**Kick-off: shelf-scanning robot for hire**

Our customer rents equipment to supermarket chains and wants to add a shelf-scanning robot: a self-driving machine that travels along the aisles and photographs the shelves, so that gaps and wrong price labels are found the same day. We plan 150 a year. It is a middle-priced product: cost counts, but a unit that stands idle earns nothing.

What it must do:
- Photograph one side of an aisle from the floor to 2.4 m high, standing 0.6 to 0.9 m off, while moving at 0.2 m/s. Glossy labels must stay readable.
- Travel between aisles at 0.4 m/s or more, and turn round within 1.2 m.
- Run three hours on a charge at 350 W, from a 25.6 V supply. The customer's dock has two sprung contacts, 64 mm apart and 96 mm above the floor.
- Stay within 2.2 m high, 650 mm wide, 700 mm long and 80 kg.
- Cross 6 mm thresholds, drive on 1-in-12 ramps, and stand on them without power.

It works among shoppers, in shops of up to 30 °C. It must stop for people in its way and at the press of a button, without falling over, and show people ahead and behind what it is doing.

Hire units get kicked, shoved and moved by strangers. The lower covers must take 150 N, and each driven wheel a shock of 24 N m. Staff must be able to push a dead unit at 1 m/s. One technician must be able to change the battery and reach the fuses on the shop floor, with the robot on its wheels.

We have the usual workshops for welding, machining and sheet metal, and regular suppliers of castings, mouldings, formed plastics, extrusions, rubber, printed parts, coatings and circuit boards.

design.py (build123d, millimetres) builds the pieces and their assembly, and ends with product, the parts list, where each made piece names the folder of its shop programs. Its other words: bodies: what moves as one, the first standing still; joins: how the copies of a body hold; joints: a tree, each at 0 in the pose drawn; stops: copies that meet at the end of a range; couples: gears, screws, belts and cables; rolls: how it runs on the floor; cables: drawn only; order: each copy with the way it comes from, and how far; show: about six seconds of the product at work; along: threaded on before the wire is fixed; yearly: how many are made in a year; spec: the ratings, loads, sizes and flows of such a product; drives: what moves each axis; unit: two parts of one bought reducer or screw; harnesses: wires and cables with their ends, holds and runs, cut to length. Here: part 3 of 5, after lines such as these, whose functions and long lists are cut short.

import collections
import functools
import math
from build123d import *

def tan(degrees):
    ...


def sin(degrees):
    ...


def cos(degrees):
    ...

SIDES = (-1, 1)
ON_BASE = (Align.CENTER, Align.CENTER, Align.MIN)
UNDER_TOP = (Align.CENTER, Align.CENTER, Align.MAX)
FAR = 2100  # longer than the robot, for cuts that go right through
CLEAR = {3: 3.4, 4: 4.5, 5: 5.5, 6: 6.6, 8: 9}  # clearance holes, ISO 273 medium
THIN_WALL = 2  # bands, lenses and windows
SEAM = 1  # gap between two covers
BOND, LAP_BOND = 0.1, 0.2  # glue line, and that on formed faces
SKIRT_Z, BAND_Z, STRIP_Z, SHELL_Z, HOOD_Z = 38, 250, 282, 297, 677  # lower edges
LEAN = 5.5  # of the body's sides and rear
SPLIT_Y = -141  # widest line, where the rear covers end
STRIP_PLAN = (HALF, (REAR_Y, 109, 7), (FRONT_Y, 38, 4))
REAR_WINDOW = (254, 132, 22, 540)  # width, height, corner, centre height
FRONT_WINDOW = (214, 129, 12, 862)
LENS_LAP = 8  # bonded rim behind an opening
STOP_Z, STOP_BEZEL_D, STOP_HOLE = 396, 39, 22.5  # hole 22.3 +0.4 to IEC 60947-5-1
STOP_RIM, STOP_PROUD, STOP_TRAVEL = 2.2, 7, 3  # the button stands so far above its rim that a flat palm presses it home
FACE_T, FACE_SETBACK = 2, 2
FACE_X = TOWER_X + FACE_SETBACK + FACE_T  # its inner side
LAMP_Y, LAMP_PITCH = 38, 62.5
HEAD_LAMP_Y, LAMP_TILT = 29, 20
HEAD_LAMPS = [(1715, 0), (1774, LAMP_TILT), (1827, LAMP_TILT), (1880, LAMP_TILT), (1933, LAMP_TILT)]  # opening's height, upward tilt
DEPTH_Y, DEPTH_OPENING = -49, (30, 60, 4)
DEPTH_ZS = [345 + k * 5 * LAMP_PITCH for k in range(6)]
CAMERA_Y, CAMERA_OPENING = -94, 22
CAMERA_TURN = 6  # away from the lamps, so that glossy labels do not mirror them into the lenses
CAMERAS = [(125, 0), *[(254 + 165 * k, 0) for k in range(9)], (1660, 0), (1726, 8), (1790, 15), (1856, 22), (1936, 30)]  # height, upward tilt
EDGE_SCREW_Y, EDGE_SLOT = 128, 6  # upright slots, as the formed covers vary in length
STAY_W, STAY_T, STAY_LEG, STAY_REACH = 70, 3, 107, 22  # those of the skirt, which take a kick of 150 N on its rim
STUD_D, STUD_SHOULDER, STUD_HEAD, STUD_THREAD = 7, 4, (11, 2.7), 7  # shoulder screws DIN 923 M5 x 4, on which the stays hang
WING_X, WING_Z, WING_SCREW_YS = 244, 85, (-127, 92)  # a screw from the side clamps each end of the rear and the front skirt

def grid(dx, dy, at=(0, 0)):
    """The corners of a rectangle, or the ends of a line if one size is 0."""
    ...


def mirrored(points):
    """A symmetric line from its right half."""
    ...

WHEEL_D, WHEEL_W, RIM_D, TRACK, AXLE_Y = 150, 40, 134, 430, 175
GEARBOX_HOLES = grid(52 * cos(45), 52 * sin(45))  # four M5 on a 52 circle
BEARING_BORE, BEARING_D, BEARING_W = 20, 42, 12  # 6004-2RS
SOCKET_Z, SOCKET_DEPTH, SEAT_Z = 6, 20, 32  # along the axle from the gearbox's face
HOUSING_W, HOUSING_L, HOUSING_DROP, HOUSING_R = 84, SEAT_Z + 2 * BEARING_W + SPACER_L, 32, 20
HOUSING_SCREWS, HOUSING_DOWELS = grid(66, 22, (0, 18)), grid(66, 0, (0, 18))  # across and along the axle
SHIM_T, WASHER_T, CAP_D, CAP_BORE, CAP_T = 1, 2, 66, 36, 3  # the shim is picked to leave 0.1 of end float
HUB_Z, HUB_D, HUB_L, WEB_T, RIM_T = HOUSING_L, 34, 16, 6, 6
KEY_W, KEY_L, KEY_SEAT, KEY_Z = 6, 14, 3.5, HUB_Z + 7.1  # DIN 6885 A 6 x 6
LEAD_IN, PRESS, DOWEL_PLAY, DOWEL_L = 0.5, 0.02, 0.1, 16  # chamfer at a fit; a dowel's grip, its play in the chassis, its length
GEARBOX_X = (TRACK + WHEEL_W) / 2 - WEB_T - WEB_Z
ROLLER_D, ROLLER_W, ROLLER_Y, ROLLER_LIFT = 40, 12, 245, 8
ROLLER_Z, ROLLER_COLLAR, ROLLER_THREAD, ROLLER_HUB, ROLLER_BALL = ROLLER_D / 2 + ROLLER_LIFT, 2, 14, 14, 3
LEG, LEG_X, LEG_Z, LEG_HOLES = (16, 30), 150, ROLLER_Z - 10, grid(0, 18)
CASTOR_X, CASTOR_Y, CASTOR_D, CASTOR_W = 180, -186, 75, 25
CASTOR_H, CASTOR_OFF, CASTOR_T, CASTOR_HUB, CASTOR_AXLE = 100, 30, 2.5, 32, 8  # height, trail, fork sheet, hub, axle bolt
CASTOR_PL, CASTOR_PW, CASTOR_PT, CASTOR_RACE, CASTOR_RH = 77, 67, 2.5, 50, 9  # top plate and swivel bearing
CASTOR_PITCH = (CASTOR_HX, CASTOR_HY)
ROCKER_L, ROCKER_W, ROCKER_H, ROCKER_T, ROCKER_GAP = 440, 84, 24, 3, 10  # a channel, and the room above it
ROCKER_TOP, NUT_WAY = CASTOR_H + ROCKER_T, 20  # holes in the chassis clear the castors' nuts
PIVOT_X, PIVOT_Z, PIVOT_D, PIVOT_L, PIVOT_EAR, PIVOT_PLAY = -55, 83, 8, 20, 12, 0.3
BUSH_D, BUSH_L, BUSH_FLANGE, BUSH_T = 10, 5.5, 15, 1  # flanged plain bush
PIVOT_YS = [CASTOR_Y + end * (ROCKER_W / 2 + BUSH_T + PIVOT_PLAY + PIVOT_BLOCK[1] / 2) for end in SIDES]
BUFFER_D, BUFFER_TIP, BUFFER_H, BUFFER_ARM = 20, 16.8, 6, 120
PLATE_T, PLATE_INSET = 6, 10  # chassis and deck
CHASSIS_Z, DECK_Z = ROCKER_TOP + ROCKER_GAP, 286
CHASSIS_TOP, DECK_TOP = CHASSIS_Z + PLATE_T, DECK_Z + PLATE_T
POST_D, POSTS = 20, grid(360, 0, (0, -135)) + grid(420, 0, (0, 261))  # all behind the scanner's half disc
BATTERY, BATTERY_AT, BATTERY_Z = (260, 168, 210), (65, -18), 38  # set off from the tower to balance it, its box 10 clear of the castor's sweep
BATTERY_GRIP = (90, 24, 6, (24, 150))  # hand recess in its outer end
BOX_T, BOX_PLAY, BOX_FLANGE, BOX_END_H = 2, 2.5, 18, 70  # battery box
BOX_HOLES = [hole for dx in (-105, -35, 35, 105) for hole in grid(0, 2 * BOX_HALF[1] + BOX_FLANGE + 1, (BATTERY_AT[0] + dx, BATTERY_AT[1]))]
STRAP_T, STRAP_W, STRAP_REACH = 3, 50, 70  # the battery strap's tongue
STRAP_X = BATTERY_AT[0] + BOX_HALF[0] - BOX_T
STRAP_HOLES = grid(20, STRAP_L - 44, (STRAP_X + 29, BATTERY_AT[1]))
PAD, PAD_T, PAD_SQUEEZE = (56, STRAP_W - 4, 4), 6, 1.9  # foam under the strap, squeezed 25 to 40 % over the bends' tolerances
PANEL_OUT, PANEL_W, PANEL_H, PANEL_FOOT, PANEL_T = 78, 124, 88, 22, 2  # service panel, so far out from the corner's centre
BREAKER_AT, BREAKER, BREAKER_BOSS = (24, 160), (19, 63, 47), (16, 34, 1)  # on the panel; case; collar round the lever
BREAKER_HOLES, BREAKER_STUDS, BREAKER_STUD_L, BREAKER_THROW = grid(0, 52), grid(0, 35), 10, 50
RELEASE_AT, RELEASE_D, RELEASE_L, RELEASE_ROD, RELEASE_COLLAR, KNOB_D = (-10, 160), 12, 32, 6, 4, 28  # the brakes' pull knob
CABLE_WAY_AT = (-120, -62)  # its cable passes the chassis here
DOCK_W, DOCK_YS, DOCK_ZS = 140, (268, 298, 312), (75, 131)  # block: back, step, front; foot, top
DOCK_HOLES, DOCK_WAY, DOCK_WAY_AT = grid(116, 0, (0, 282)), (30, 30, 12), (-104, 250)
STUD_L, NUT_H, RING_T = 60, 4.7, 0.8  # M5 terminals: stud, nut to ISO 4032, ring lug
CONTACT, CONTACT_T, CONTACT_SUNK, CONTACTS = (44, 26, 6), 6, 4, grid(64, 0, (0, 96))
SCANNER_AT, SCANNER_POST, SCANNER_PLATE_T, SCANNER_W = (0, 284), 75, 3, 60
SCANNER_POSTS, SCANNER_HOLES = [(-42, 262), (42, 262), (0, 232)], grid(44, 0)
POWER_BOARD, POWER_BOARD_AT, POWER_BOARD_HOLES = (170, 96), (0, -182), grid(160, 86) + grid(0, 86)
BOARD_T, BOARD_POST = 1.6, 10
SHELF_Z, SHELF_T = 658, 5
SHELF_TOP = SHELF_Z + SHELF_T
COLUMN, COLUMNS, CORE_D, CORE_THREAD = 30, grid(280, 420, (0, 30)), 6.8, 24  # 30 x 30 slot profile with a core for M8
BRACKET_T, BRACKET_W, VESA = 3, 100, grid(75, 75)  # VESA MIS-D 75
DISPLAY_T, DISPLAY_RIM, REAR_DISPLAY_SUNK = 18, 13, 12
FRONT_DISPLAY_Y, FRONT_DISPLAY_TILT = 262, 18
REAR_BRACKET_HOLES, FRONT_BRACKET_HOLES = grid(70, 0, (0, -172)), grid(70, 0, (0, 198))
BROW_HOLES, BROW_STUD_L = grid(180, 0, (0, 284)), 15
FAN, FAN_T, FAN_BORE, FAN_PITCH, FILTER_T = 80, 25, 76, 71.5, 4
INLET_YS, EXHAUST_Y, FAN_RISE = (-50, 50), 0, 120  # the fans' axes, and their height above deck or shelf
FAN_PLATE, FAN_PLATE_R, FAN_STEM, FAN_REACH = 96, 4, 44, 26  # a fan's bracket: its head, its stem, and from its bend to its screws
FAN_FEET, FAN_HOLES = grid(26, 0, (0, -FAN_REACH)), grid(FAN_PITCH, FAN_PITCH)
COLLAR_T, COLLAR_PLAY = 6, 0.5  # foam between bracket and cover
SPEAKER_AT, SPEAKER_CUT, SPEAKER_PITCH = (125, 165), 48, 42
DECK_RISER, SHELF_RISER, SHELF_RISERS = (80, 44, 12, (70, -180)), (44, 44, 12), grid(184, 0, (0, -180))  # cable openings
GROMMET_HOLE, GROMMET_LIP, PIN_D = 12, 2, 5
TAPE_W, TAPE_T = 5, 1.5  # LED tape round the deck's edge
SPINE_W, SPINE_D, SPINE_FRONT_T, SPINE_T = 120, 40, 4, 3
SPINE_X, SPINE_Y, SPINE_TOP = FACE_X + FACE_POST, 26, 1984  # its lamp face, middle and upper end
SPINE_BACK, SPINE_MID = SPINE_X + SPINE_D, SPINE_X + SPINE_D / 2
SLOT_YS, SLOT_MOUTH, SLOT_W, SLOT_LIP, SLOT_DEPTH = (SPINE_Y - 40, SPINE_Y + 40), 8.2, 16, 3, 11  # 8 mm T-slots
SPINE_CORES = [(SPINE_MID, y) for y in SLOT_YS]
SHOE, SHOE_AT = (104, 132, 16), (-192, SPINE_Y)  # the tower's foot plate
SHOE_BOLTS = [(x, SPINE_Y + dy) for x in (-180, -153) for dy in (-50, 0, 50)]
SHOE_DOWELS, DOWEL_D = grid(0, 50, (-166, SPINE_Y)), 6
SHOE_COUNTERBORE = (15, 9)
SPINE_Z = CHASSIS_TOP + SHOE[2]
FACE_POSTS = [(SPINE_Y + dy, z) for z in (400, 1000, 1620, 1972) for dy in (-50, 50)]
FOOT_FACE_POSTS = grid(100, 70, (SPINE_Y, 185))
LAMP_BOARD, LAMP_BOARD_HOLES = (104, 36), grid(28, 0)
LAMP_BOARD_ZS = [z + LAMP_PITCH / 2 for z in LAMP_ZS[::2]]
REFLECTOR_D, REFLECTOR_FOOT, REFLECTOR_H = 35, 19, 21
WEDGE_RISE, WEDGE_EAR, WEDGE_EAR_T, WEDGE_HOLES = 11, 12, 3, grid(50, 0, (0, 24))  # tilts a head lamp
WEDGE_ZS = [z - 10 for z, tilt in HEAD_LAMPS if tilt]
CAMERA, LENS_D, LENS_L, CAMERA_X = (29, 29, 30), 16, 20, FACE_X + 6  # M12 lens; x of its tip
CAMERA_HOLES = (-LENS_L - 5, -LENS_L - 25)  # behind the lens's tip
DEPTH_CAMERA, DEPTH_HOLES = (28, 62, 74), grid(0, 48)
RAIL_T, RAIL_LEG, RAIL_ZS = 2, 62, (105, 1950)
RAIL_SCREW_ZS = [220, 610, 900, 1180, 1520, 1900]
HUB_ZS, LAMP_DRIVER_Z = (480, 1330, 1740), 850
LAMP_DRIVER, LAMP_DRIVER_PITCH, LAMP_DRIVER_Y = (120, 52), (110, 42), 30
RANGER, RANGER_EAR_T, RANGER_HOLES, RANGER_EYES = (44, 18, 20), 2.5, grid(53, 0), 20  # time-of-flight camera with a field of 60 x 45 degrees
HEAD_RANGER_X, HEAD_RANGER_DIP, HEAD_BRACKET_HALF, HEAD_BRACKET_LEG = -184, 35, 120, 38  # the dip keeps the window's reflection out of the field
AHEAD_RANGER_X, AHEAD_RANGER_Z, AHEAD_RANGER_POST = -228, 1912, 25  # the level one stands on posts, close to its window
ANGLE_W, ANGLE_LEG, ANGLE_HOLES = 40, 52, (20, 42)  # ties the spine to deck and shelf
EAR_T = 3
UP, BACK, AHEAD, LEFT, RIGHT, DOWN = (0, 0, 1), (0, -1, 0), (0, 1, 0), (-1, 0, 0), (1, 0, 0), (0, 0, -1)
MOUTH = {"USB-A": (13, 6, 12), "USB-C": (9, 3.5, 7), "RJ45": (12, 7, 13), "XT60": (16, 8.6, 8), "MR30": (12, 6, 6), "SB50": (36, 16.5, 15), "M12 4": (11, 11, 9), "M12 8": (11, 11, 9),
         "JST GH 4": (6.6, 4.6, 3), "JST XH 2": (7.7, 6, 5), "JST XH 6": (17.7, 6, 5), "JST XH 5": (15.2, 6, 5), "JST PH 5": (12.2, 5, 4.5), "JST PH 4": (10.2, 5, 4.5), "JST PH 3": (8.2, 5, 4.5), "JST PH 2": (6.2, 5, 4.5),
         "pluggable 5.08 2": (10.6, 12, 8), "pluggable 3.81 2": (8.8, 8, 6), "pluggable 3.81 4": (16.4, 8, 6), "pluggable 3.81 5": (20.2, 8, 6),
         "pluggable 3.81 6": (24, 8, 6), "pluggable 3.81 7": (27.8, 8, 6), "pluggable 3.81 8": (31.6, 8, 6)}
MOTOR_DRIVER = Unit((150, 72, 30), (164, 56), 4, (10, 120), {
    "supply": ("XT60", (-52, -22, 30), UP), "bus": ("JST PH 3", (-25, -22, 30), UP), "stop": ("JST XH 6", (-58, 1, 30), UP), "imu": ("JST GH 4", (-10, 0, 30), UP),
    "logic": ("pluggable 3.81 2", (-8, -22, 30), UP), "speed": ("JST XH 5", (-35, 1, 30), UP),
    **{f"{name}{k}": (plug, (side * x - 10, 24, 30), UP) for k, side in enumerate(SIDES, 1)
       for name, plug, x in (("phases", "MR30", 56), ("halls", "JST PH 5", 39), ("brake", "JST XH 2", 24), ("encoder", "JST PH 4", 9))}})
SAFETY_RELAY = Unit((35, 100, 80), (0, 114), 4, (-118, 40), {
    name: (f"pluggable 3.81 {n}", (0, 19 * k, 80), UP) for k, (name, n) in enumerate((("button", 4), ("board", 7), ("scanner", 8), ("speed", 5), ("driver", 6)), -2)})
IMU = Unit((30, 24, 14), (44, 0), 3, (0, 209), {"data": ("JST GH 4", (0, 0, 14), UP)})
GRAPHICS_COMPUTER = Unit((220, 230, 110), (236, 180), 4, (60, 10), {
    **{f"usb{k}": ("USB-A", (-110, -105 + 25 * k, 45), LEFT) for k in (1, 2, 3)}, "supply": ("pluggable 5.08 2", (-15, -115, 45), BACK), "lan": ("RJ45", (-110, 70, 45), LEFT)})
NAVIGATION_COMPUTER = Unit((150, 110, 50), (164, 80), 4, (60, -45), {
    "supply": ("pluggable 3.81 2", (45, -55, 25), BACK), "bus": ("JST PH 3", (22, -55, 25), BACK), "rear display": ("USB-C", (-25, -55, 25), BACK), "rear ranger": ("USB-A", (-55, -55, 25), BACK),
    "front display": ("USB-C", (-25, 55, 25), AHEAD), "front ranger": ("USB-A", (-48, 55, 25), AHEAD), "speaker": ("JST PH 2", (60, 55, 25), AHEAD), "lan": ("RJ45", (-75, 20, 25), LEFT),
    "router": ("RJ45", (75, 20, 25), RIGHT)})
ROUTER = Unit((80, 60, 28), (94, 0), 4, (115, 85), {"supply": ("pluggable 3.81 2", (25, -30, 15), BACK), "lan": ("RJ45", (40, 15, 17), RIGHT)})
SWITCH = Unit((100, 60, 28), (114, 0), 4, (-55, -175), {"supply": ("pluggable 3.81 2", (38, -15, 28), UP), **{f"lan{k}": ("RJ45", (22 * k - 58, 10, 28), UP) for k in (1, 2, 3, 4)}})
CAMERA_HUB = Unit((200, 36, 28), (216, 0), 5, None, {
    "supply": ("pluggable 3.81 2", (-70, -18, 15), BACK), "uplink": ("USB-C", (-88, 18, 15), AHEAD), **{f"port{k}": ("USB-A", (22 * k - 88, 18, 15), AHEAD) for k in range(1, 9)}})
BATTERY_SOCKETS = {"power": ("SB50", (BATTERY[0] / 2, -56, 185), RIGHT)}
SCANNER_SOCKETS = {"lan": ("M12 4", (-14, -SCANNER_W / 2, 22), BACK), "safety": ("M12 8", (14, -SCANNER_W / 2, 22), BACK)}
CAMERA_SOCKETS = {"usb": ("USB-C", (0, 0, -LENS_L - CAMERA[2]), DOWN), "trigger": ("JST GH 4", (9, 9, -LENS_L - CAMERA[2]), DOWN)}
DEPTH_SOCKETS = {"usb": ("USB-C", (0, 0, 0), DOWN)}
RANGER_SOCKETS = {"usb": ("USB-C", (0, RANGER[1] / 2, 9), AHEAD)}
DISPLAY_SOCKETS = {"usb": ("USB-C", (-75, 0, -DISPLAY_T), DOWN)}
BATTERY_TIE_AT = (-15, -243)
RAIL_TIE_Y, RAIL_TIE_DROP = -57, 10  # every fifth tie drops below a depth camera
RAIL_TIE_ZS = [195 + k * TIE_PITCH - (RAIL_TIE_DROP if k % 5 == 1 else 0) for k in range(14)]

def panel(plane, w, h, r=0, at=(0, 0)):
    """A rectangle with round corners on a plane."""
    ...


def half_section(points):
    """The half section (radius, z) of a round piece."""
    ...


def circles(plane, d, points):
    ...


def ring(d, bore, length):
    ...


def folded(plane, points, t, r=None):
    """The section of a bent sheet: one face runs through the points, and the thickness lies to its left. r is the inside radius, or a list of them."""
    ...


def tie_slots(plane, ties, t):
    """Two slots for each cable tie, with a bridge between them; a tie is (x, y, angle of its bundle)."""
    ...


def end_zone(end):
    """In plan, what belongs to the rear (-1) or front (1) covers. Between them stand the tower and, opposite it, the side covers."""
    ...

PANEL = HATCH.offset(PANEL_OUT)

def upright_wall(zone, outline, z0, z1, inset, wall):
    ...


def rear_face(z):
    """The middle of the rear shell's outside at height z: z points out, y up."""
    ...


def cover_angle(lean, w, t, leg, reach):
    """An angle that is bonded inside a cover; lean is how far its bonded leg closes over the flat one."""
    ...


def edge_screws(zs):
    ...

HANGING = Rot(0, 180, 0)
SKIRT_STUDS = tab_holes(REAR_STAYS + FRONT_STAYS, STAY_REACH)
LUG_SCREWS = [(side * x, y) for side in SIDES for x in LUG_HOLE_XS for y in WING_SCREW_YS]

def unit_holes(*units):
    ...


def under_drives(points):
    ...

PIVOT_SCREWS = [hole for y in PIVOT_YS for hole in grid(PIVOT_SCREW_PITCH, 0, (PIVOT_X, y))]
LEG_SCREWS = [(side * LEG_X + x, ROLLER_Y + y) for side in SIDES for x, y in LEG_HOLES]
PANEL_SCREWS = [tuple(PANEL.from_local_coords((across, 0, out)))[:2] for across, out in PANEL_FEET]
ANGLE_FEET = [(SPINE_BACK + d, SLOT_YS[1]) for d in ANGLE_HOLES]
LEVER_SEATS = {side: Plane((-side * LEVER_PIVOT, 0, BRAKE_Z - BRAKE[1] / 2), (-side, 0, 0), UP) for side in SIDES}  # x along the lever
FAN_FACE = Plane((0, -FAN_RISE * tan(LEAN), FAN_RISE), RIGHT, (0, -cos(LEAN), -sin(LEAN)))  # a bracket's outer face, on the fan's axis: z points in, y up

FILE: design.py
def make_fan_bracket():
    """Leans with the body's side, and holds a fan behind its grille; the cover comes off without it."""
    half, stem = FAN_PLATE / 2, FAN_STEM / 2
    with BuildPart() as bracket:
        add(cover_angle(LEAN, FAN_STEM, BRACKET_T, FAN_RISE, FAN_REACH))
        with BuildSketch(FAN_FACE) as head:
            Polygon(*mirrored([(stem, stem - FAN_PLATE), (half, -half), (half, half)]), align=None)
            fillet(head.vertices().sort_by(Axis.Y)[2:], FAN_PLATE_R)
        extrude(amount=BRACKET_T)
        for plane, d, points in ((FAN_FACE, FAN_BORE, [(0, 0)]), (FAN_FACE, 4, FAN_HOLES), (Plane.XY, CLEAR[4], FAN_FEET)):
            extrude(circles(plane, d, points), BRACKET_T, mode=Mode.SUBTRACT)
    return bracket.part


def make_fan_collar():
    """Ducts a fan to its grille, so that it doesn't churn the air inside. It stops just short of the thin cover, which it would bow."""
    with BuildPart() as collar:
        with BuildSketch():
            RectangleRounded(FAN_PLATE, FAN_PLATE, FAN_PLATE_R)
            RectangleRounded(FAN, FAN, FAN_PLATE_R, mode=Mode.SUBTRACT)
        extrude(amount=COLLAR_T)
    return collar.part


REAR_DISPLAY = rear_face(REAR_WINDOW[3]).offset(-REAR_DISPLAY_SUNK)

FRONT_DISPLAY = Plane((0, FRONT_DISPLAY_Y, FRONT_WINDOW[3]), (-1, 0, 0), (0, cos(FRONT_DISPLAY_TILT), sin(FRONT_DISPLAY_TILT)))


def behind(display, z):
    """(y, z) on the plane of a display's back."""
    back = display.offset(-DISPLAY_T)
    return back.origin.Y + (z - back.origin.Z) * back.y_dir.Y / back.y_dir.Z, z


def display_bracket(display, section, holes, z):
    with BuildPart() as bracket:
        extrude(folded(Plane.YZ, section, BRACKET_T), BRACKET_W / 2, both=True)
        extrude(circles(display.offset(-DISPLAY_T), CLEAR[4], VESA), -BRACKET_T, mode=Mode.SUBTRACT)
        extrude(circles(Plane.XY.offset(z), CLEAR[4], holes), BRACKET_T, mode=Mode.SUBTRACT)
    return bracket.part


def make_rear_display_bracket():
    section = [(REAR_BRACKET_HOLES[0][1] + 10, SHELF_Z), behind(REAR_DISPLAY, SHELF_Z), behind(REAR_DISPLAY, REAR_WINDOW[3] - 52)]
    return display_bracket(REAR_DISPLAY, section, REAR_BRACKET_HOLES, SHELF_Z - BRACKET_T)


def make_front_display_bracket():
    y, z = FRONT_BRACKET_HOLES[0][1], FRONT_WINDOW[3]
    section = [(y - 12, SHELF_TOP), (y + 20, SHELF_TOP), behind(FRONT_DISPLAY, z - 66), behind(FRONT_DISPLAY, z + 42)]
    leg = Plane((0, *section[1]), (1, 0, 0), Vector(1, 0, 0).cross(Vector(0, *section[2]) - Vector(0, *section[1])))
    with BuildPart() as bracket:
        add(display_bracket(FRONT_DISPLAY, section, FRONT_BRACKET_HOLES, SHELF_TOP))
        extrude(panel(leg, 44, 84, 10, (0, 72)), 2 * BRACKET_T, both=True, mode=Mode.SUBTRACT)  # cable way
    return bracket.part


# ---------------------------------------------------------------- tower frame
def spine_section():
    """A box with a thick lamp face, and two T-slots in its back, each tied to the face by a web with a screw core."""
    with BuildSketch() as section:
        with Locations((SPINE_MID, SPINE_Y)):
            RectangleRounded(SPINE_D, SPINE_W, 2)
            with Locations(((SPINE_FRONT_T - SPINE_T) / 2, 0)):
                RectangleRounded(SPINE_D - SPINE_FRONT_T - SPINE_T, SPINE_W - 2 * SPINE_T, 1, mode=Mode.SUBTRACT)
        with Locations(*SPINE_CORES):
            Rectangle(SPINE_D, SPINE_T)
            Circle(CORE_D / 2 + 3)
            Circle(CORE_D / 2, mode=Mode.SUBTRACT)
        with Locations(*[(SPINE_BACK, y) for y in SLOT_YS]):
            Rectangle(SLOT_DEPTH + SPINE_T, SLOT_W + 2 * SPINE_T, align=(Align.MAX, Align.CENTER))
            Rectangle(2 * SLOT_DEPTH, SLOT_MOUTH, mode=Mode.SUBTRACT)
            with Locations((-SLOT_LIP, 0)):
                Rectangle(SLOT_DEPTH - SLOT_LIP, SLOT_W, align=(Align.MAX, Align.CENTER), mode=Mode.SUBTRACT)
    return section.sketch


SPINE_FRONT_TAPS = {3: [(LAMP_Y, z + dz) for z in LAMP_BOARD_ZS for dz, _ in LAMP_BOARD_HOLES] + [(HEAD_LAMP_Y + dy, HEAD_LAMPS[0][0]) for dy, _ in LAMP_BOARD_HOLES]
                    + [(HEAD_LAMP_Y + dy, z + dz) for z in WEDGE_ZS for dy, dz in WEDGE_HOLES], 4: FACE_POSTS + FOOT_FACE_POSTS}
SPINE_BACK_TAPS = grid(*LAMP_DRIVER_PITCH[::-1], (LAMP_DRIVER_Y, LAMP_DRIVER_Z))
SPINE_SIDE_TAPS = [(AHEAD_RANGER_X, AHEAD_RANGER_Z + dz) for dz, _ in RANGER_HOLES]


def make_spine():
    with BuildPart() as spine:
        with BuildSketch(Plane.XY.offset(SPINE_Z)):
            add(spine_section())
        extrude(amount=SPINE_TOP - SPINE_Z)
        for z in (SPINE_Z, SPINE_TOP - CORE_THREAD):
            extrude(circles(Plane.XY.offset(z), 8, SPINE_CORES), CORE_THREAD, mode=Mode.SUBTRACT)
        for d, points in SPINE_FRONT_TAPS.items():
            extrude(circles(Plane.YZ.offset(SPINE_X), d, points), SPINE_FRONT_T, mode=Mode.SUBTRACT)
        extrude(circles(Plane.YZ.offset(SPINE_BACK), 3, SPINE_BACK_TAPS), -SPINE_T, mode=Mode.SUBTRACT)
        extrude(circles(Plane.XZ.offset(-SPINE_Y - SPINE_W / 2), 3, SPINE_SIDE_TAPS), SPINE_T, mode=Mode.SUBTRACT)
    return spine.part


def make_tower_shoe():
    with BuildPart() as shoe:
        extrude(panel(Plane.XY, *SHOE[:2], 6, SHOE_AT), SHOE[2])
        extrude(circles(Plane.XY, CLEAR[8], SHOE_BOLTS + SPINE_CORES), FAR, both=True, mode=Mode.SUBTRACT)
        extrude(circles(Plane.XY, SHOE_COUNTERBORE[0], SPINE_CORES), SHOE_COUNTERBORE[1], mode=Mode.SUBTRACT)
        extrude(circles(Plane.XY, DOWEL_D - PRESS, SHOE_DOWELS), FAR, both=True, mode=Mode.SUBTRACT)
    return shoe.part


def camera_place(z, tilt):
    """At the lens's tip: z along the view, y up, and the screwed side toward -x."""
    return Location((CAMERA_X, CAMERA_Y, z), CAMERA_TURN) * Plane((0, 0, 0), (0, -1, 0), (-cos(tilt), 0, sin(tilt))).location


def camera_screws(depth=0):
    return [camera_place(*camera) * Location((-CAMERA[0] / 2 - depth, 0, z), (0, -90, 0)) for camera in CAMERAS for z in CAMERA_HOLES]


def make_camera_rail():
    """One leg lies on the spine's back and carries the depth cameras; the other carries the colour cameras, turned away from the lamps."""
    back, (low, high) = SPINE_BACK + RAIL_T, RAIL_ZS
    seat = lambda x: (x, CAMERA_Y + CAMERA[0] / 2 / cos(CAMERA_TURN) + (x - CAMERA_X) * tan(CAMERA_TURN))
    web = Plane.YZ.offset(SPINE_BACK)
    with BuildPart() as rail:
        extrude(folded(Plane.XY.offset(low), [seat(back - RAIL_LEG), seat(back), (back, SLOT_YS[0] + 12)], RAIL_T), high - low)
        with BuildSketch(web):
            with Locations((0, low)):  # clears the shoe and the chassis
                RectangleRounded(120, 2 * (SPINE_Z + 6 - low), 5)
            with Locations(*[(DEPTH_Y, z) for z in DEPTH_ZS]):
                RectangleRounded(18, 22, 4)
        extrude(amount=RAIL_T, mode=Mode.SUBTRACT)
        extrude(tie_slots(web, [(RAIL_TIE_Y, z, 90) for z in RAIL_TIE_ZS], RAIL_T), RAIL_T, mode=Mode.SUBTRACT)
        extrude(circles(web, CLEAR[3], [(DEPTH_Y, z + dz) for z in DEPTH_ZS for _, dz in DEPTH_HOLES]), RAIL_T, mode=Mode.SUBTRACT)
        extrude(circles(web, CLEAR[5], [(SLOT_YS[0], z) for z in RAIL_SCREW_ZS]), RAIL_T, mode=Mode.SUBTRACT)
        with Locations(*camera_screws()):
            Cylinder(CLEAR[3] / 2, 3 * RAIL_T, mode=Mode.SUBTRACT)
    return rail.part


WEDGE_TOP = Location((0, 0, WEDGE_RISE), (-LAMP_TILT, 0, 0))


def wedge_section():
    half, fall = LAMP_BOARD[1] / 2 * cos(LAMP_TILT), LAMP_BOARD[1] / 2 * sin(LAMP_TILT)
    return [(-half, 0), (half + WEDGE_EAR, 0), (half + WEDGE_EAR, WEDGE_EAR_T), (half, WEDGE_EAR_T), (half, WEDGE_RISE - fall), (-half, WEDGE_RISE + fall)]


def make_lamp_wedge():
    with BuildPart() as wedge:
        with BuildSketch(Plane.YZ):
            Polygon(*wedge_section(), align=None)
        extrude(amount=LAMP_BOARD[0] / 2, both=True)
        extrude(circles(Plane.XY, CLEAR[3], WEDGE_HOLES), FAR, both=True, mode=Mode.SUBTRACT)
        extrude(circles(Plane(WEDGE_TOP), 3, LAMP_BOARD_HOLES), FAR, both=True, mode=Mode.SUBTRACT)
    return wedge.part


def head_ranger(end):
    """Seat of a range camera that looks down along the aisle, on a leg of the head bracket; y runs down the leg."""
    knee = Vector(HEAD_RANGER_X, end * HEAD_BRACKET_HALF, SPINE_TOP + BRACKET_T)
    return Plane(knee, (end, 0, 0), (0, end * cos(HEAD_RANGER_DIP), -sin(HEAD_RANGER_DIP))).location * Pos(0, HEAD_BRACKET_LEG - 14)


def make_head_bracket():
    top, left, right = SPINE_TOP + BRACKET_T, SPINE_MID - 14, HEAD_RANGER_X + 33
    leg = [(HEAD_BRACKET_HALF, top), (HEAD_BRACKET_HALF - HEAD_BRACKET_LEG * sin(HEAD_RANGER_DIP), top - HEAD_BRACKET_LEG * cos(HEAD_RANGER_DIP))]
    with BuildPart() as bracket:
        extrude(folded(Plane.YZ.offset(left), mirrored(leg)[::-1], BRACKET_T), right - left)
        extrude(circles(Plane.XY.offset(SPINE_TOP), CLEAR[8], SPINE_CORES), FAR, both=True, mode=Mode.SUBTRACT)
        for end in SIDES:
            extrude(circles(Plane(head_ranger(end)), 3, RANGER_HOLES), -BRACKET_T, mode=Mode.SUBTRACT)
    return bracket.part


# ---------------------------------------------------------------- circuit boards
def bare_board(size, holes):
    with BuildPart() as board:
        extrude(panel(Plane.XY, *size), BOARD_T)
        extrude(circles(Plane.XY, 3.2, holes), FAR, both=True, mode=Mode.SUBTRACT)
    return board.part


def make_power_board():
    return bare_board(POWER_BOARD, POWER_BOARD_HOLES)


def make_lamp_driver():
    return bare_board(LAMP_DRIVER, grid(*LAMP_DRIVER_PITCH))


def make_lamp_board():
    return bare_board(LAMP_BOARD, LAMP_BOARD_HOLES)


# ---------------------------------------------------------------- bought electronics
def socket_plane(at, out):
    return Plane(at, AHEAD if out[0] else RIGHT, out)


def socket_mouths(sockets):
    with BuildPart() as mouths:
        for plug, at, out in sockets.values():
            w, h, depth = MOUTH[plug]
            extrude(circles(socket_plane(at, out), w, [(0, 0)]) if w == h else panel(socket_plane(at, out), w, h), -depth)
            if h > 8:
                extrude(panel(socket_plane(at, out), 2, h), -depth, mode=Mode.SUBTRACT)  # wall between the contacts
    return mouths.part


def cased(unit, fins=0):
    """A case on a flange with screw holes, with its sockets, and with grooves between cooling fins."""
    w, d, h = unit.case
    with BuildPart() as case:
        extrude(panel(Plane.XY, w, d, 3), h)
        extrude(panel(Plane.XY, max(w, unit.pitch[0] + 12), max(d, unit.pitch[1] + 12), 3), EAR_T)
        extrude(circles(Plane.XY, CLEAR[unit.screw], grid(*unit.pitch)), FAR, both=True, mode=Mode.SUBTRACT)
        if unit.sockets:
            add(socket_mouths(unit.sockets), mode=Mode.SUBTRACT)
        if fins:
            with Locations((0, 0, h)), GridLocations(w / (fins + 1), 0, fins, 1):
                Box(w / (fins + 1) * 0.6, d, h / 4, align=UNDER_TOP, mode=Mode.SUBTRACT)
    return case.part


def make_motor_driver():
    return cased(MOTOR_DRIVER)


def make_safety_relay():
    return cased(SAFETY_RELAY)


def make_inertial_sensor():
    return cased(IMU)


def make_graphics_computer():
    return cased(GRAPHICS_COMPUTER, 17)


def make_navigation_computer():
    return cased(NAVIGATION_COMPUTER, 13)


def make_network_switch():
    return cased(SWITCH)


def make_camera_hub():
    return cased(CAMERA_HUB)


def make_radio_router():
    with BuildPart() as router:
        add(cased(ROUTER))
        with Locations(*[(x, 0, ROUTER.case[2]) for x in (-25, 28)]):  # wireless LAN and cellular aerials
            Cone(5, 3.5, 110, align=ON_BASE)
    return router.part


def make_breaker():
    w, h, depth = BREAKER
    with BuildPart() as breaker:
        extrude(panel(Plane.XY, w, h, 1), -depth)
        extrude(panel(Plane.XY, *BREAKER_BOSS), 4)
        extrude(circles(Plane.YZ, 18.1, [(0, 0)]), 5.1, both=True, mode=Mode.SUBTRACT)
        extrude(circles(Plane.XY, 3, BREAKER_HOLES), -6, mode=Mode.SUBTRACT)
        extrude(circles(Plane.XY.offset(-depth), 5, BREAKER_STUDS), -BREAKER_STUD_L)
    return breaker.part


def make_breaker_lever():
    """Up is on."""
    with BuildPart() as lever:
        extrude(circles(Plane.YZ, 18, [(0, 0)]), 5, both=True)
        extrude(panel(Plane.XY.rotated((-BREAKER_THROW / 2, 0, 0)), 10, 6, 1), 22)
    return lever.part


def make_battery():
    with BuildPart() as battery:
        extrude(panel(Plane.XY, *BATTERY[:2], 8), BATTERY[2])
        chamfer(battery.edges().group_by(Axis.Z)[0] + battery.edges().group_by(Axis.Z)[-1], 3)
        extrude(panel(Plane.YZ.offset(BATTERY[0] / 2), *BATTERY_GRIP), 25, dir=(-1, 0, 1), mode=Mode.SUBTRACT)
        add(socket_mouths(BATTERY_SOCKETS), mode=Mode.SUBTRACT)
        for side in SIDES:  # contact tongues
            extrude(panel(socket_plane(*BATTERY_SOCKETS["power"][1:]).offset(-1), 8, 2, 0, (side * 9, 0)), -MOUTH["SB50"][2])
    return battery.part


def make_laser_scanner():
    with BuildPart() as scanner:
        extrude(panel(Plane.XY, SCANNER_W, SCANNER_W, 6), 50)
        revolve(half_section([(0, 50), (28, 50), (28, 55), (24, 82), (21, 86), (0, 86)]), Axis.Z)
        extrude(circles(Plane.XY, 3, SCANNER_HOLES), 6, mode=Mode.SUBTRACT)
        add(socket_mouths(SCANNER_SOCKETS), mode=Mode.SUBTRACT)
    return scanner.part


def make_shelf_camera():
    with BuildPart() as camera:
        extrude(panel(Plane.XY.offset(-LENS_L), *CAMERA[:2], 2), -CAMERA[2])
        revolve(half_section([(0, -1), (5, -2), (LENS_D / 2 - 1, 0), (LENS_D / 2, 0), (LENS_D / 2, -12), (6, -12), (6, -LENS_L), (0, -LENS_L)]), Axis.Z)
        extrude(circles(Plane.YZ.offset(-CAMERA[0] / 2), 3, [(0, z) for z in CAMERA_HOLES]), 5, mode=Mode.SUBTRACT)
        add(socket_mouths(CAMERA_SOCKETS), mode=Mode.SUBTRACT)
    return camera.part


def make_depth_camera():
    with BuildPart() as camera:
        extrude(panel(Plane.XY, *DEPTH_CAMERA[:2], 4), DEPTH_CAMERA[2])
        extrude(circles(Plane.XY.offset(DEPTH_CAMERA[2]), 11, [(0, -19), (0, 0), (0, 19)]), -1.5, mode=Mode.SUBTRACT)  # two imagers and the projector
        extrude(circles(Plane.XY, 3, DEPTH_HOLES), 5, mode=Mode.SUBTRACT)
        add(socket_mouths(DEPTH_SOCKETS), mode=Mode.SUBTRACT)
    return camera.part


def make_range_camera():
    w, h, depth = RANGER
    with BuildPart() as camera:
        extrude(panel(Plane.XY, w, h, 2), depth - 0.5)
        extrude(panel(Plane.XY, w + 18, h, 2), RANGER_EAR_T)
        extrude(circles(Plane.XY.offset(depth), 10, grid(RANGER_EYES, 0)), -2, mode=Mode.SUBTRACT)  # lens and emitter
        extrude(circles(Plane.XY, CLEAR[3], RANGER_HOLES), FAR, both=True, mode=Mode.SUBTRACT)
        add(socket_mouths(RANGER_SOCKETS), mode=Mode.SUBTRACT)
    return camera.part


def display(window):
    w, h = window[:2]
    with BuildPart() as case:
        extrude(panel(Plane.XY, w + 2 * DISPLAY_RIM, h + 2 * DISPLAY_RIM, 6), -DISPLAY_T)
        add(screen(window), mode=Mode.SUBTRACT)
        extrude(circles(Plane.XY.offset(-DISPLAY_T), 4, VESA), 7, mode=Mode.SUBTRACT)
        add(socket_mouths(DISPLAY_SOCKETS), mode=Mode.SUBTRACT)
    return case.part


def make_rear_display():
    return display(REAR_WINDOW)


def make_front_display():
    return display(FRONT_WINDOW)


def screen(window):
    with BuildPart() as glass:
        extrude(panel(Plane.XY, *[size + 2 * LENS_LAP for size in window[:2]]), -THIN_WALL)
    return glass.part


def make_rear_screen():
    return screen(REAR_WINDOW)


def make_front_screen():
    return screen(FRONT_WINDOW)


def make_reflector():
    foot, mouth = REFLECTOR_FOOT / 2, REFLECTOR_D / 2
    with BuildPart() as cup:
        revolve(half_section([(foot - 2, 0), (foot + 1, 0), (foot + 1, 3), (mouth - 2.5, 11), (mouth, REFLECTOR_H), (mouth - 1, REFLECTOR_H), (mouth - 3.7, 11)]), Axis.Z)
    return cup.part


def led_tape(zone):
    z = DECK_Z + (PLATE_T - TAPE_W) / 2
    return upright_wall(zone, STRIP_PLAN, z, z + TAPE_W, PLATE_INSET - TAPE_T - BOND, TAPE_T)


def make_rear_led_tape():
    return led_tape(end_zone(-1))


def make_front_led_tape():
    with BuildSketch() as front_and_side:
        Polygon((-FAR, -SPLIT_Y), (0, -SPLIT_Y), (0, SPLIT_Y + SEAM), (FAR, SPLIT_Y + SEAM), (FAR, FAR), (-FAR, FAR), align=None)
    return led_tape(front_and_side.sketch)


def make_fan_frame():
    with BuildPart() as frame:
        extrude(panel(Plane.XY, FAN, FAN, 4), FAN_T)
        Hole(FAN_BORE / 2)
        with BuildSketch(Plane.XY.offset(FAN_T)):
            Circle(17)
            Rectangle(FAN, 4)
            Rectangle(4, FAN)
        extrude(amount=-3)
        extrude(circles(Plane.XY, CLEAR[4], FAN_HOLES), FAR, both=True, mode=Mode.SUBTRACT)
    return frame.part


def make_fan_rotor():
    with BuildPart() as rotor:
        with Locations((0, 0, 1)):
            Cylinder(17, FAN_T - 4.2, align=ON_BASE)
        with PolarLocations(25, 7), Locations(Location((0, 0, 11), (45, 0, 0))):
            Box(22, 20, 1.2)
    return rotor.part


def make_fan_filter():
    with BuildPart() as guard:
        extrude(panel(Plane.XY, FAN, FAN, 4), FILTER_T)
        with BuildSketch():
            Circle(FAN_BORE / 2)
            with GridLocations(8, 0, 9, 1):
                Rectangle(1.5, FAN, mode=Mode.SUBTRACT)
        extrude(amount=FILTER_T, mode=Mode.SUBTRACT)
        extrude(circles(Plane.XY, CLEAR[4], FAN_HOLES), FAR, both=True, mode=Mode.SUBTRACT)
    return guard.part


def make_speaker():
    with BuildPart() as speaker:
        extrude(panel(Plane.XY, 52, 52, 5), 1)
        revolve(half_section([(0, 0), (23, 0), (20, -18), (20, -32), (0, -32)]), Axis.Z)
        revolve(half_section([(0, 1), (22, 1), (8, -12), (0, -9)]), Axis.Z, mode=Mode.SUBTRACT)
        extrude(circles(Plane.XY, CLEAR[3], grid(SPEAKER_PITCH, SPEAKER_PITCH)), FAR, both=True, mode=Mode.SUBTRACT)
    return speaker.part


def make_stop_switch():
    with BuildPart() as body:
        revolve(half_section([(0, -3.4), (8.6, -3.4), (8.6, STOP_RIM), (11.7, STOP_RIM), (12.5, 1.4), (12.5, 0), (11, 0), (11, -16), (10, -16), (10, -30), (0, -30)]), Axis.Z)
        with Locations((0, 0, -30)), GridLocations(4.5, 0, 4, 1):
            Box(0.5, 2.8, 7, align=UNDER_TOP)
    return body.part


def make_stop_button():
    with BuildPart() as button:
        with Locations((0, 0, -0.4)):
            Cylinder(8.5, 0.4 + STOP_RIM + STOP_PROUD, align=ON_BASE)
        fillet(button.edges().sort_by(Axis.Z)[-1], 1.5)
    return button.part


# ---------------------------------------------------------------- standard parts
CAP_HEAD = {4: (7, 3), 5: (8.5, 4), 6: (10, 5), 8: (13, 6)}  # ISO 4762: head, key
BUTTON_HEAD = {3: (5.7, 1.65, 2), 4: (7.6, 2.2, 2.5), 5: (9.5, 2.75, 3), 8: (14, 4.4, 5)}  # ISO 7380: head, height, key


def hexagon(z, across):
    with BuildSketch(Plane.XY.offset(z)) as outline:
        RegularPolygon(across / 2, 6, major_radius=False)
    return outline.sketch


def make_cap_screw(d, length):
    head, key = CAP_HEAD[d]
    with BuildPart() as screw:
        Cylinder(head / 2, d, align=ON_BASE)
        Cylinder(d / 2, length, align=UNDER_TOP)
        extrude(hexagon(d, key), -0.55 * d, mode=Mode.SUBTRACT)
    return screw.part


def make_button_screw(d, length):
    head, h, key = BUTTON_HEAD[d]
    with BuildPart() as screw:
        revolve(half_section([(0, -length), (d / 2, -length), (d / 2, 0), (head / 2, 0), (0.45 * head, 0.4 * h), (0.65 * key, h), (0, h)]), Axis.Z)
        extrude(hexagon(h, key), -0.6 * h, mode=Mode.SUBTRACT)
    return screw.part


def make_shoulder_screw():
    head, h = STUD_HEAD
    with BuildPart() as screw:
        Cylinder(5 / 2, STUD_THREAD, align=UNDER_TOP)
        Cylinder(STUD_D / 2, STUD_SHOULDER, align=ON_BASE)
        with Locations((0, 0, STUD_SHOULDER + h)):
            Cylinder(head / 2, h, align=UNDER_TOP)
            Box(head, 1.2, 1.3, align=UNDER_TOP, mode=Mode.SUBTRACT)
    return screw.part


def make_tapping_screw():
    with BuildPart() as screw:
        revolve(half_section([(0, -13), (0.3, -13), (1.45, -10.7), (1.45, 0), (2.75, 0), (2.75, 1.4), (1.8, 2.4), (0, 2.4)]), Axis.Z)
        with Locations(Location((0, 0, 2.4), 0), Location((0, 0, 2.4), 90)):
            Box(3, 0.7, 2.6, mode=Mode.SUBTRACT)
    return screw.part


def make_nut(d, across, h):
    with BuildPart() as nut:
        extrude(hexagon(0, across), h)
        Hole(d / 2)
    return nut.part


def make_bearing_inner_ring():
    return ring(27, BEARING_BORE, BEARING_W)


def make_bearing_outer_ring():
    return ring(BEARING_D, 27.1, BEARING_W)  # with the balls and seals


def make_shim_ring():
    return ring(BEARING_D - 0.1, 30, SHIM_T)


def make_wheel_washer():
    return ring(24, 8.4, WASHER_T)


STANDOFF = {3: (5.5, 6), 4: (7, 8), 5: (8, 8)}  # across flats, length of the stud


def make_standoff(d, length):
    across, stud = STANDOFF[d]
    with BuildPart() as standoff:
        extrude(hexagon(0, across), length)
        Cylinder(d / 2, stud, align=UNDER_TOP)
        extrude(circles(Plane.XY.offset(length), d, [(0, 0)]), -stud - 1, mode=Mode.SUBTRACT)
    return standoff.part


def make_dowel(d, length):
    with BuildPart() as pin:
        Cylinder(d / 2, length, align=ON_BASE)
        chamfer(pin.edges().filter_by(GeomType.CIRCLE), 0.4)
    return pin.part


def make_contact_stud():
    with BuildPart() as stud:
        Cylinder(5 / 2, STUD_L, align=UNDER_TOP)
    return stud.part


def make_brow_stud():
    with BuildPart() as stud:
        Cylinder(5 / 2, BROW_STUD_L, align=ON_BASE)
    return stud.part


def make_slot_nut():
    with BuildPart() as nut:
        with Locations((0, 0, -SLOT_LIP)):
            Box(SLOT_W - 1, 18, 5, align=UNDER_TOP)
            Box(SLOT_MOUTH - 0.4, 18, SLOT_LIP - 1, align=ON_BASE)
        Hole(5 / 2)
    return nut.part


BALL_D, BALL_NECK, BALL_DROP = 8.6, 7.8, HOOD_Z - SHELF_Z + 3.6  # the ball stretches the grommet by 0.3 a side


def make_ball_stud():
    with BuildPart() as stud:
        Cylinder(5 / 2, 9, align=ON_BASE)
        extrude(hexagon(0, 13), SHELF_TOP + GROMMET_LIP - HOOD_Z)
        Cylinder(BALL_NECK / 2, BALL_DROP, align=UNDER_TOP)
        with Locations((0, 0, -BALL_DROP)):
            Sphere(BALL_D / 2)
    return stud.part


def make_grommet():
    with BuildPart() as grommet:
        lip, hole = GROMMET_LIP, GROMMET_HOLE / 2
        revolve(half_section([(4, -lip), (hole - 0.5, -lip), (hole + 0.8, 0), (hole, 0), (hole, SHELF_T), (8, SHELF_T), (8, SHELF_T + lip), (4, SHELF_T + lip)]), Axis.Z)
    return grommet.part


def edging(opening, t):
    """A rubber strip round a cable opening."""
    w, h, r = opening[:3]
    rim = lambda z, grow: panel(Plane.XY.offset(z), w + 2 * grow, h + 2 * grow, r + grow)
    with BuildPart() as strip:
        extrude(rim(0, 0.8), -GROMMET_LIP)
        extrude(rim(0, 0), t)
        extrude(rim(t, GROMMET_LIP), GROMMET_LIP)
        extrude(rim(0, -GROMMET_LIP), FAR, both=True, mode=Mode.SUBTRACT)
    return strip.part


def make_chassis_edging():
    return edging(DOCK_WAY, PLATE_T)


def make_deck_edging():
    return edging(DECK_RISER, PLATE_T)


def make_shelf_edging():
    return edging(SHELF_RISER, SHELF_T)


def make_tie_mount():
    with BuildPart() as mount:
        Box(19, 19, 1.5, align=ON_BASE)
        Box(6, 10, 5, align=ON_BASE)
        with Locations((0, 0, 1.5)):
            Box(6, 5.5, 2, align=ON_BASE, mode=Mode.SUBTRACT)
    return mount.part


# ---------------------------------------------------------------- where each copy goes, in the order of assembly
PLACES, JOINS, BODIES = collections.defaultdict(list), [], collections.defaultdict(list, frame=[])
HERE = [Location()]


def xyz(vector):
    return [round(v, 4) + 0 for v in vector]


def last(name):
    return f"{name}-{len(PLACES[name])}"


def arrival(way, travel):
    return {"path": way} if isinstance(way, list) else {"from": xyz(way), "travel": travel}


def fit(name, places, way=None, travel=60, body=None, **joins):
    """Places copies, and gives the steps that bring them in: along their own z, unless a way or a path is named."""
    steps = {}
    for at in map(Location, places):
        PLACES[name].append(at)
        JOINS.extend([last(name), last(other), how] for how, other in joins.items())
        if body:
            BODIES[body].append(last(name))
        move = arrival(way or Plane(at).z_dir, travel)
        steps.setdefault(str(move), {"put": [], **move})["put"].append(last(name))
    return list(steps.values())


def as_one(*parts):
    """The parts of a bought unit go in together."""
    return [{**parts[0][0], "put": [copy for steps in parts for copy in steps[0]["put"]]}]


def group(name, way, travel, *parts):
    """A sub-assembly that is built on the bench."""
    steps = sum(parts, [])
    first, *rest = [step for step in steps if "put" in step]
    return [*[step for step in steps if "group" in step], {"group": name, "steps": [{"put": first["put"]}, *rest]}, {"put": ["@" + name], **arrival(way, travel)}]


def on(seat, points, lift=0):
    """Places on a plane, or on the level at a height."""
    base = Pos(0, 0, seat) if isinstance(seat, (int, float)) else Location(seat)
    return [base * Pos(x, y, lift) for x, y in points]


def under(seat, points, drop=0):
    return [at * HANGING for at in on(seat, points, -drop)]


def cap_screws(d, length, places):
    return fit(f"Cap screw M{d}x{length}", places, travel=length + 5)


def button_screws(d, length, places):
    return fit(f"Button screw M{d}x{length}", places, travel=length + 5)


def standoffs(d, length, places):
    return fit(f"Standoff M{d}x{length}", places, travel=15)


def unit_on(name, unit, z):
    return fit(name, on(z, [unit.at]), travel=150) + button_screws(unit.screw, 8, on(z + EAR_T, unit_holes(unit)))


def board_on(name, seat, holes):
    return standoffs(3, BOARD_POST, on(seat, holes)) + fit(name, [seat.offset(BOARD_POST)]) + button_screws(3, 6, on(seat, holes, BOARD_POST + BOARD_T))


HAND = {-1: "left", 1: "right"}


def axle_plane(side, along=0):
    return Plane((side * (GEARBOX_X + along), AXLE_Y, WHEEL_D / 2), (0, side, 0), (side, 0, 0))

def drive(side):
    wheel, out, inward = f"{HAND[side]} wheel", (side, 0, 0), (-side, 0, 0)
    at = lambda along=0: [axle_plane(side, along)]
    top = lambda points: [point for point in under_drives(points) if point[0] * side > 0]

    def bearing(z):
        return as_one(fit("Bearing inner ring", at(z), body=wheel, press="Axle"), fit("Bearing outer ring", at(z)))

    return group(f"{HAND[side]} drive", DOWN, 120,
                 fit("Bearing housing", at()),
                 fit("Dowel", on(CHASSIS_TOP - DOWEL_L, top(HOUSING_DOWELS)), press="Bearing housing"),
                 fit("Shim ring", at(SEAT_Z - SHIM_T)),
                 group(f"{HAND[side]} axle", out, 70, fit("Axle", at(), body=wheel), bearing(SEAT_Z), fit("Axle spacer", at(SEAT_Z + BEARING_W), body=wheel), bearing(HOUSING_L - BEARING_W)),
                 fit("Wheel key", on(axle_plane(side, KEY_Z), [(BEARING_BORE / 2 - KEY_SEAT, 0)]), (0, side, 0), body=wheel),
                 fit("Bearing cap", at(HOUSING_L)),
                 as_one(fit("Gearbox", at(), inward), fit("Gearbox shaft", at(), body=wheel), fit("Motor stator", at()), fit("Motor rotor", at(), body=f"{HAND[side]} rotor"),
                        fit("Motor brake", at()), fit("Brake lever", [axle_plane(side).location * LEVER_SEATS[side].location], body=f"{HAND[side]} release"), fit("Motor encoder", at())),
                 cap_screws(5, 80, on(axle_plane(side, HOUSING_L + CAP_T), GEARBOX_HOLES)),
                 group(wheel, out, 70, fit("Wheel hub", at(), body=wheel), fit("Tyre", at(), body=wheel, overmould="Wheel hub")),
                 fit("Wheel washer", at(HUB_Z + HUB_L), body=wheel),
                 fit("Button screw M8x16", at(HUB_Z + HUB_L + WASHER_T), body=wheel, glue="Axle"),  # thread locker
                 ) + cap_screws(6, 16, on(CHASSIS_TOP, top(HOUSING_SCREWS)))


def castor(side):
    at, holes = Pos(side * CASTOR_X, CASTOR_Y, CASTOR_H), grid(*CASTOR_PITCH)
    trailing, beside_fork = [at * Rot(0, 0, 90)], lambda x: [[0, 0, -18], [x / 2, 0, 0], [0, 0, -CASTOR_H]]
    return (as_one(fit("Castor plate", [at], DOWN, body="rocker"), fit("Castor fork", trailing, body=f"{HAND[side]} swivel"), fit("Castor wheel", trailing, body=f"{HAND[side]} castor"))
            + [step for x, y in holes for step in fit("Button screw M8x16", under(at, [(x, y)], CASTOR_PT), beside_fork(x), body="rocker")]
            + fit("Lock nut M8", on(at, holes, ROCKER_T), travel=20, body="rocker"))


def pivot(end, y):
    flange = Plane((PIVOT_X, CASTOR_Y + end * ROCKER_W / 2, PIVOT_Z), RIGHT, (0, end, 0))
    return (fit("Pivot bush", [flange], body="rocker", press="Castor rocker")
            + group(f"pivot {len(PLACES['Pivot bush'])}", (0, end, 0), 20, fit("Pivot block", [Pos(PIVOT_X, y)]), fit("Pivot pin", [flange.offset(BUSH_T - BUSH_L)], press="Pivot block")))


def roller(side):
    seat = [Plane((side * (LEG_X + LEG[0] / 2), ROLLER_Y, ROLLER_Z), AHEAD, (side, 0, 0))]
    return group(f"{HAND[side]} leg", DOWN, 120, fit("Roller leg", [Pos(side * LEG_X, ROLLER_Y)]), as_one(fit("Roller stud", seat), fit("Roller", seat, body=f"{HAND[side]} roller")))


def service_panel():
    breaker, knob = on(PANEL, [BREAKER_AT], -PANEL_T), on(PANEL, [RELEASE_AT])
    return (fit("Service panel", HERE, travel=100) + button_screws(4, 8, on(CHASSIS_TOP + PANEL_T, PANEL_SCREWS))
            + as_one(fit("Breaker", breaker, tuple(-PANEL.z_dir), 25), fit("Breaker lever", breaker, body="main switch"))
            + button_screws(3, 6, on(breaker[0], BREAKER_HOLES, PANEL_T)) + fit("Nut M5", under(breaker[0], BREAKER_STUDS, BREAKER[2] + RING_T), travel=15)
            + as_one(fit("Release sleeve", knob), fit("Release knob", knob, body="brake release")) + fit("Release nut", under(PANEL, [RELEASE_AT], PANEL_T), travel=RELEASE_L))


def fan(bracket, exhaust=False):
    """A fan on its bracket. It blows along its z, toward its struts, and its filter lies on the side where it sucks."""
    face, rotor = Plane(bracket * FAN_FACE.location), f"fan {len(PLACES['Fan frame']) + 1}"
    seat, inward = face.offset(BRACKET_T), tuple(face.z_dir)
    at = [seat.offset(FAN_T).location * HANGING if exhaust else seat.offset(FILTER_T)]
    unit = as_one(fit("Fan frame", at, inward), fit("Fan rotor", at, body=rotor))
    mesh = fit("Fan filter", [seat.offset(FAN_T) if exhaust else seat])
    return (group(f"{rotor} bracket", UP, 60, fit("Fan bracket", [bracket]), fit("Fan collar", under(face, [(0, 0)], BOND), glue="Fan bracket"))
            + button_screws(4, 8, on(bracket, FAN_FEET, BRACKET_T))
            + (unit + mesh if exhaust else mesh + unit) + cap_screws(4, 35, on(seat, FAN_HOLES, FAN_T + FILTER_T)))


def to_shelf(x, y=0, z=0, along=BACK):
    return Plane((x, y, z), along, LEFT)


def on_face(x, points):
    return [to_shelf(x, y, z) for y, z in points]


def spine_back(y, z):
    return Plane((SPINE_BACK, y, z), UP, RIGHT)


def spine_side(z, along=UP, x=SPINE_MID):
    return Plane((x, SPINE_Y + SPINE_W / 2, z), along, AHEAD)


WEDGE_SEATS = [to_shelf(SPINE_X, HEAD_LAMP_Y, z).location for z in WEDGE_ZS]
LAMP_SEATS = [*[to_shelf(SPINE_X, LAMP_Y, z, UP).location for z in LAMP_BOARD_ZS], to_shelf(SPINE_X, HEAD_LAMP_Y, HEAD_LAMPS[0][0]).location, *[at * WEDGE_TOP for at in WEDGE_SEATS]]
HUB_SEATS = [spine_back(SLOT_YS[1], z) for z in HUB_ZS]
DEPTH_SEATS = [to_shelf(SPINE_BACK, DEPTH_Y, z) for z in DEPTH_ZS]
SLOT_NUTS = [(SLOT_YS[0], z) for z in RAIL_SCREW_ZS] + [(SLOT_YS[1], z) for z in sorted(
    [z + dz for z in (DECK_TOP, SHELF_TOP) for dz in ANGLE_HOLES] + [z + dz for z in HUB_ZS for dz, _ in grid(*CAMERA_HUB.pitch)])]


def lamps():
    steps = fit("Lamp board", LAMP_SEATS) + button_screws(3, 6, [screw for at in LAMP_SEATS for screw in on(at, LAMP_BOARD_HOLES, BOARD_T)])
    JOINS.extend([f"Reflector-{k + 1}", f"Lamp board-{k // 2 + 1}", "glue"] for k in range(2 * len(LAMP_SEATS)))
    return steps + fit("Reflector", [cup for at in LAMP_SEATS for cup in on(at, grid(LAMP_PITCH, 0), BOARD_T + BOND)])


def screwed_ranger(seat):
    return fit("Range camera", [seat]) + button_screws(3, 6, on(seat, RANGER_HOLES, RANGER_EAR_T))


def port(wall, inside, window="Port window", drop=0, way=None):
    """A window in a cover, with a range camera behind it."""
    back = inside * Pos(0, 0, -BOND - RANGER[2])
    return (group(f"{wall} port".lower(), tuple(-Plane(inside).z_dir), 25, fit("Port bezel", [inside * Pos(0, 0, -BOND)], glue=wall),
                  fit("Range camera", [back], tuple(-Plane(inside).z_dir)), fit("Tapping screw", under(back, RANGER_HOLES)))
            + fit(window, [inside * Pos(0, -drop)], way, glue="Port bezel"))


def spine_angle(z):
    return (fit("Spine angle", [Pos(SPINE_BACK, SLOT_YS[1], z)], [[40, 0, 0], [0, 0, 20]]) + button_screws(5, 10, on(z + BRACKET_T, ANGLE_FEET))
            + button_screws(5, 10, [spine_back(SLOT_YS[1], z + dz).offset(BRACKET_T) for dz in ANGLE_HOLES]))


def display_on(name, face):
    return fit(f"{name} bracket", HERE) + as_one(fit(name, [face]), fit(name.replace("display", "screen"), [face])) + button_screws(4, 8, under(face, VESA, DISPLAY_T + BRACKET_T))


def tabs(name, places, cover):
    return [step for at in places for step in fit(name, [at], tuple(-Plane(at).y_dir), 30, glue=cover)]


def wing_tabs(name, cover):
    return [step for side in SIDES for step in fit(name, [Location((0, 0, WING_Z), (0, 90 - 90 * side, 0))], (-side, 0, 0), 30, glue=cover)]


def bosses(zs, cover, ends=SIDES):
    return [step for end in ends for step in fit("Cover boss", [Plane((FACE_X, end * EDGE_SCREW_Y, z), (0, end, 0), (0, 0, end)) for z in zs], (0, -end, 0), 20, glue=cover)]


def face_screws(zs):
    return fit("Tapping screw", on_face(FACE_X - FACE_T, edge_screws(zs)), travel=15)


SCANNER_SEAT = Pos(*SCANNER_AT, CHASSIS_TOP + SCANNER_POST)
STOP_SEAT = rear_face(STOP_Z)
AHEAD_RANGER_SEAT = spine_side(AHEAD_RANGER_Z, x=AHEAD_RANGER_X)
OFF_PINS = [0, 0, 8]

BASE = [
    fit("Chassis", HERE), fit("Chassis edging", on(CHASSIS_Z, [DOCK_WAY_AT, CABLE_WAY_AT]), snap="Chassis"), drive(-1), drive(1),
    group("rocker", DOWN, 120, fit("Castor rocker", [Pos(0, CASTOR_Y)], body="rocker"), castor(-1), castor(1), *map(pivot, SIDES, PIVOT_YS),
          fit("Rocker buffer", under(ROCKER_TOP, grid(2 * BUFFER_ARM, 0, (PIVOT_X, CASTOR_Y))), UP, body="rocker", glue="Castor rocker")),
    cap_screws(6, 16, on(CHASSIS_TOP, PIVOT_SCREWS)),
    fit("Battery box", on(0, [BATTERY_AT]), DOWN, 120), button_screws(5, 8, under(CHASSIS_Z - BOX_T, BOX_HOLES)),
    roller(-1), roller(1), cap_screws(6, 16, on(CHASSIS_TOP, LEG_SCREWS)),
    fit("Skirt lug", [Location((0, y), 90 - 90 * side) for side in SIDES for y in WING_SCREW_YS], DOWN, 120), button_screws(5, 8, under(CHASSIS_Z - STAY_T, LUG_SCREWS)),
    fit("Shoulder screw", under(CHASSIS_Z, SKIRT_STUDS), travel=20),
    service_panel(),
    group("dock", DOWN, 80, fit("Dock block", HERE), fit("Dock contact", [Plane((x, DOCK_YS[2] - CONTACT_SUNK, z), RIGHT, AHEAD) for x, z in CONTACTS]),
          fit("Contact stud", [Plane((x, DOCK_YS[2] - CONTACT_SUNK + CONTACT_T - LEAD_IN, z), RIGHT, AHEAD) for x, z in CONTACTS], BACK),
          *[fit("Nut M5", [Plane((x, DOCK_YS[0] - back, z), RIGHT, BACK) for x, z in CONTACTS]) for back in (0, NUT_H + RING_T)]),  # the lug lies between two nuts
    cap_screws(5, 20, on(CHASSIS_TOP, DOCK_HOLES)),
    fit("Deck post", on(CHASSIS_TOP, POSTS)), cap_screws(6, 16, under(CHASSIS_Z, POSTS)),
    fit("Tie mount", [Location((*BATTERY_TIE_AT, CHASSIS_TOP), 90)], glue="Chassis"),
    unit_on("Safety relay", SAFETY_RELAY, CHASSIS_TOP),
    unit_on("Motor driver", MOTOR_DRIVER, CHASSIS_TOP), unit_on("Inertial sensor", IMU, CHASSIS_TOP),
    board_on("Power board", Plane((*POWER_BOARD_AT, CHASSIS_TOP)), POWER_BOARD_HOLES),
    standoffs(5, SCANNER_POST, on(CHASSIS_TOP, SCANNER_POSTS)),
    group("scanner", UP, 100, fit("Scanner plate", [SCANNER_SEAT]), fit("Laser scanner", [SCANNER_SEAT * Pos(0, 0, SCANNER_PLATE_T)]), button_screws(3, 8, under(SCANNER_SEAT, SCANNER_HOLES))),
    button_screws(5, 10, on(CHASSIS_TOP + SCANNER_POST + SCANNER_PLATE_T, SCANNER_POSTS)),
    fit("Battery", on(BATTERY_Z, [BATTERY_AT]), RIGHT, 340),
    group("strap", [[0, 0, 20], [140, 0, 0]], None, fit("Battery strap", HERE),
          fit("Battery pad", on(BATTERY_Z + BATTERY[2] - PAD_SQUEEZE, [(STRAP_X - STRAP_REACH / 2 - STRAP_T, BATTERY_AT[1])]), DOWN, 150, glue="Battery strap")),
    button_screws(5, 10, on(CHASSIS_TOP + STRAP_T, STRAP_HOLES)),
]
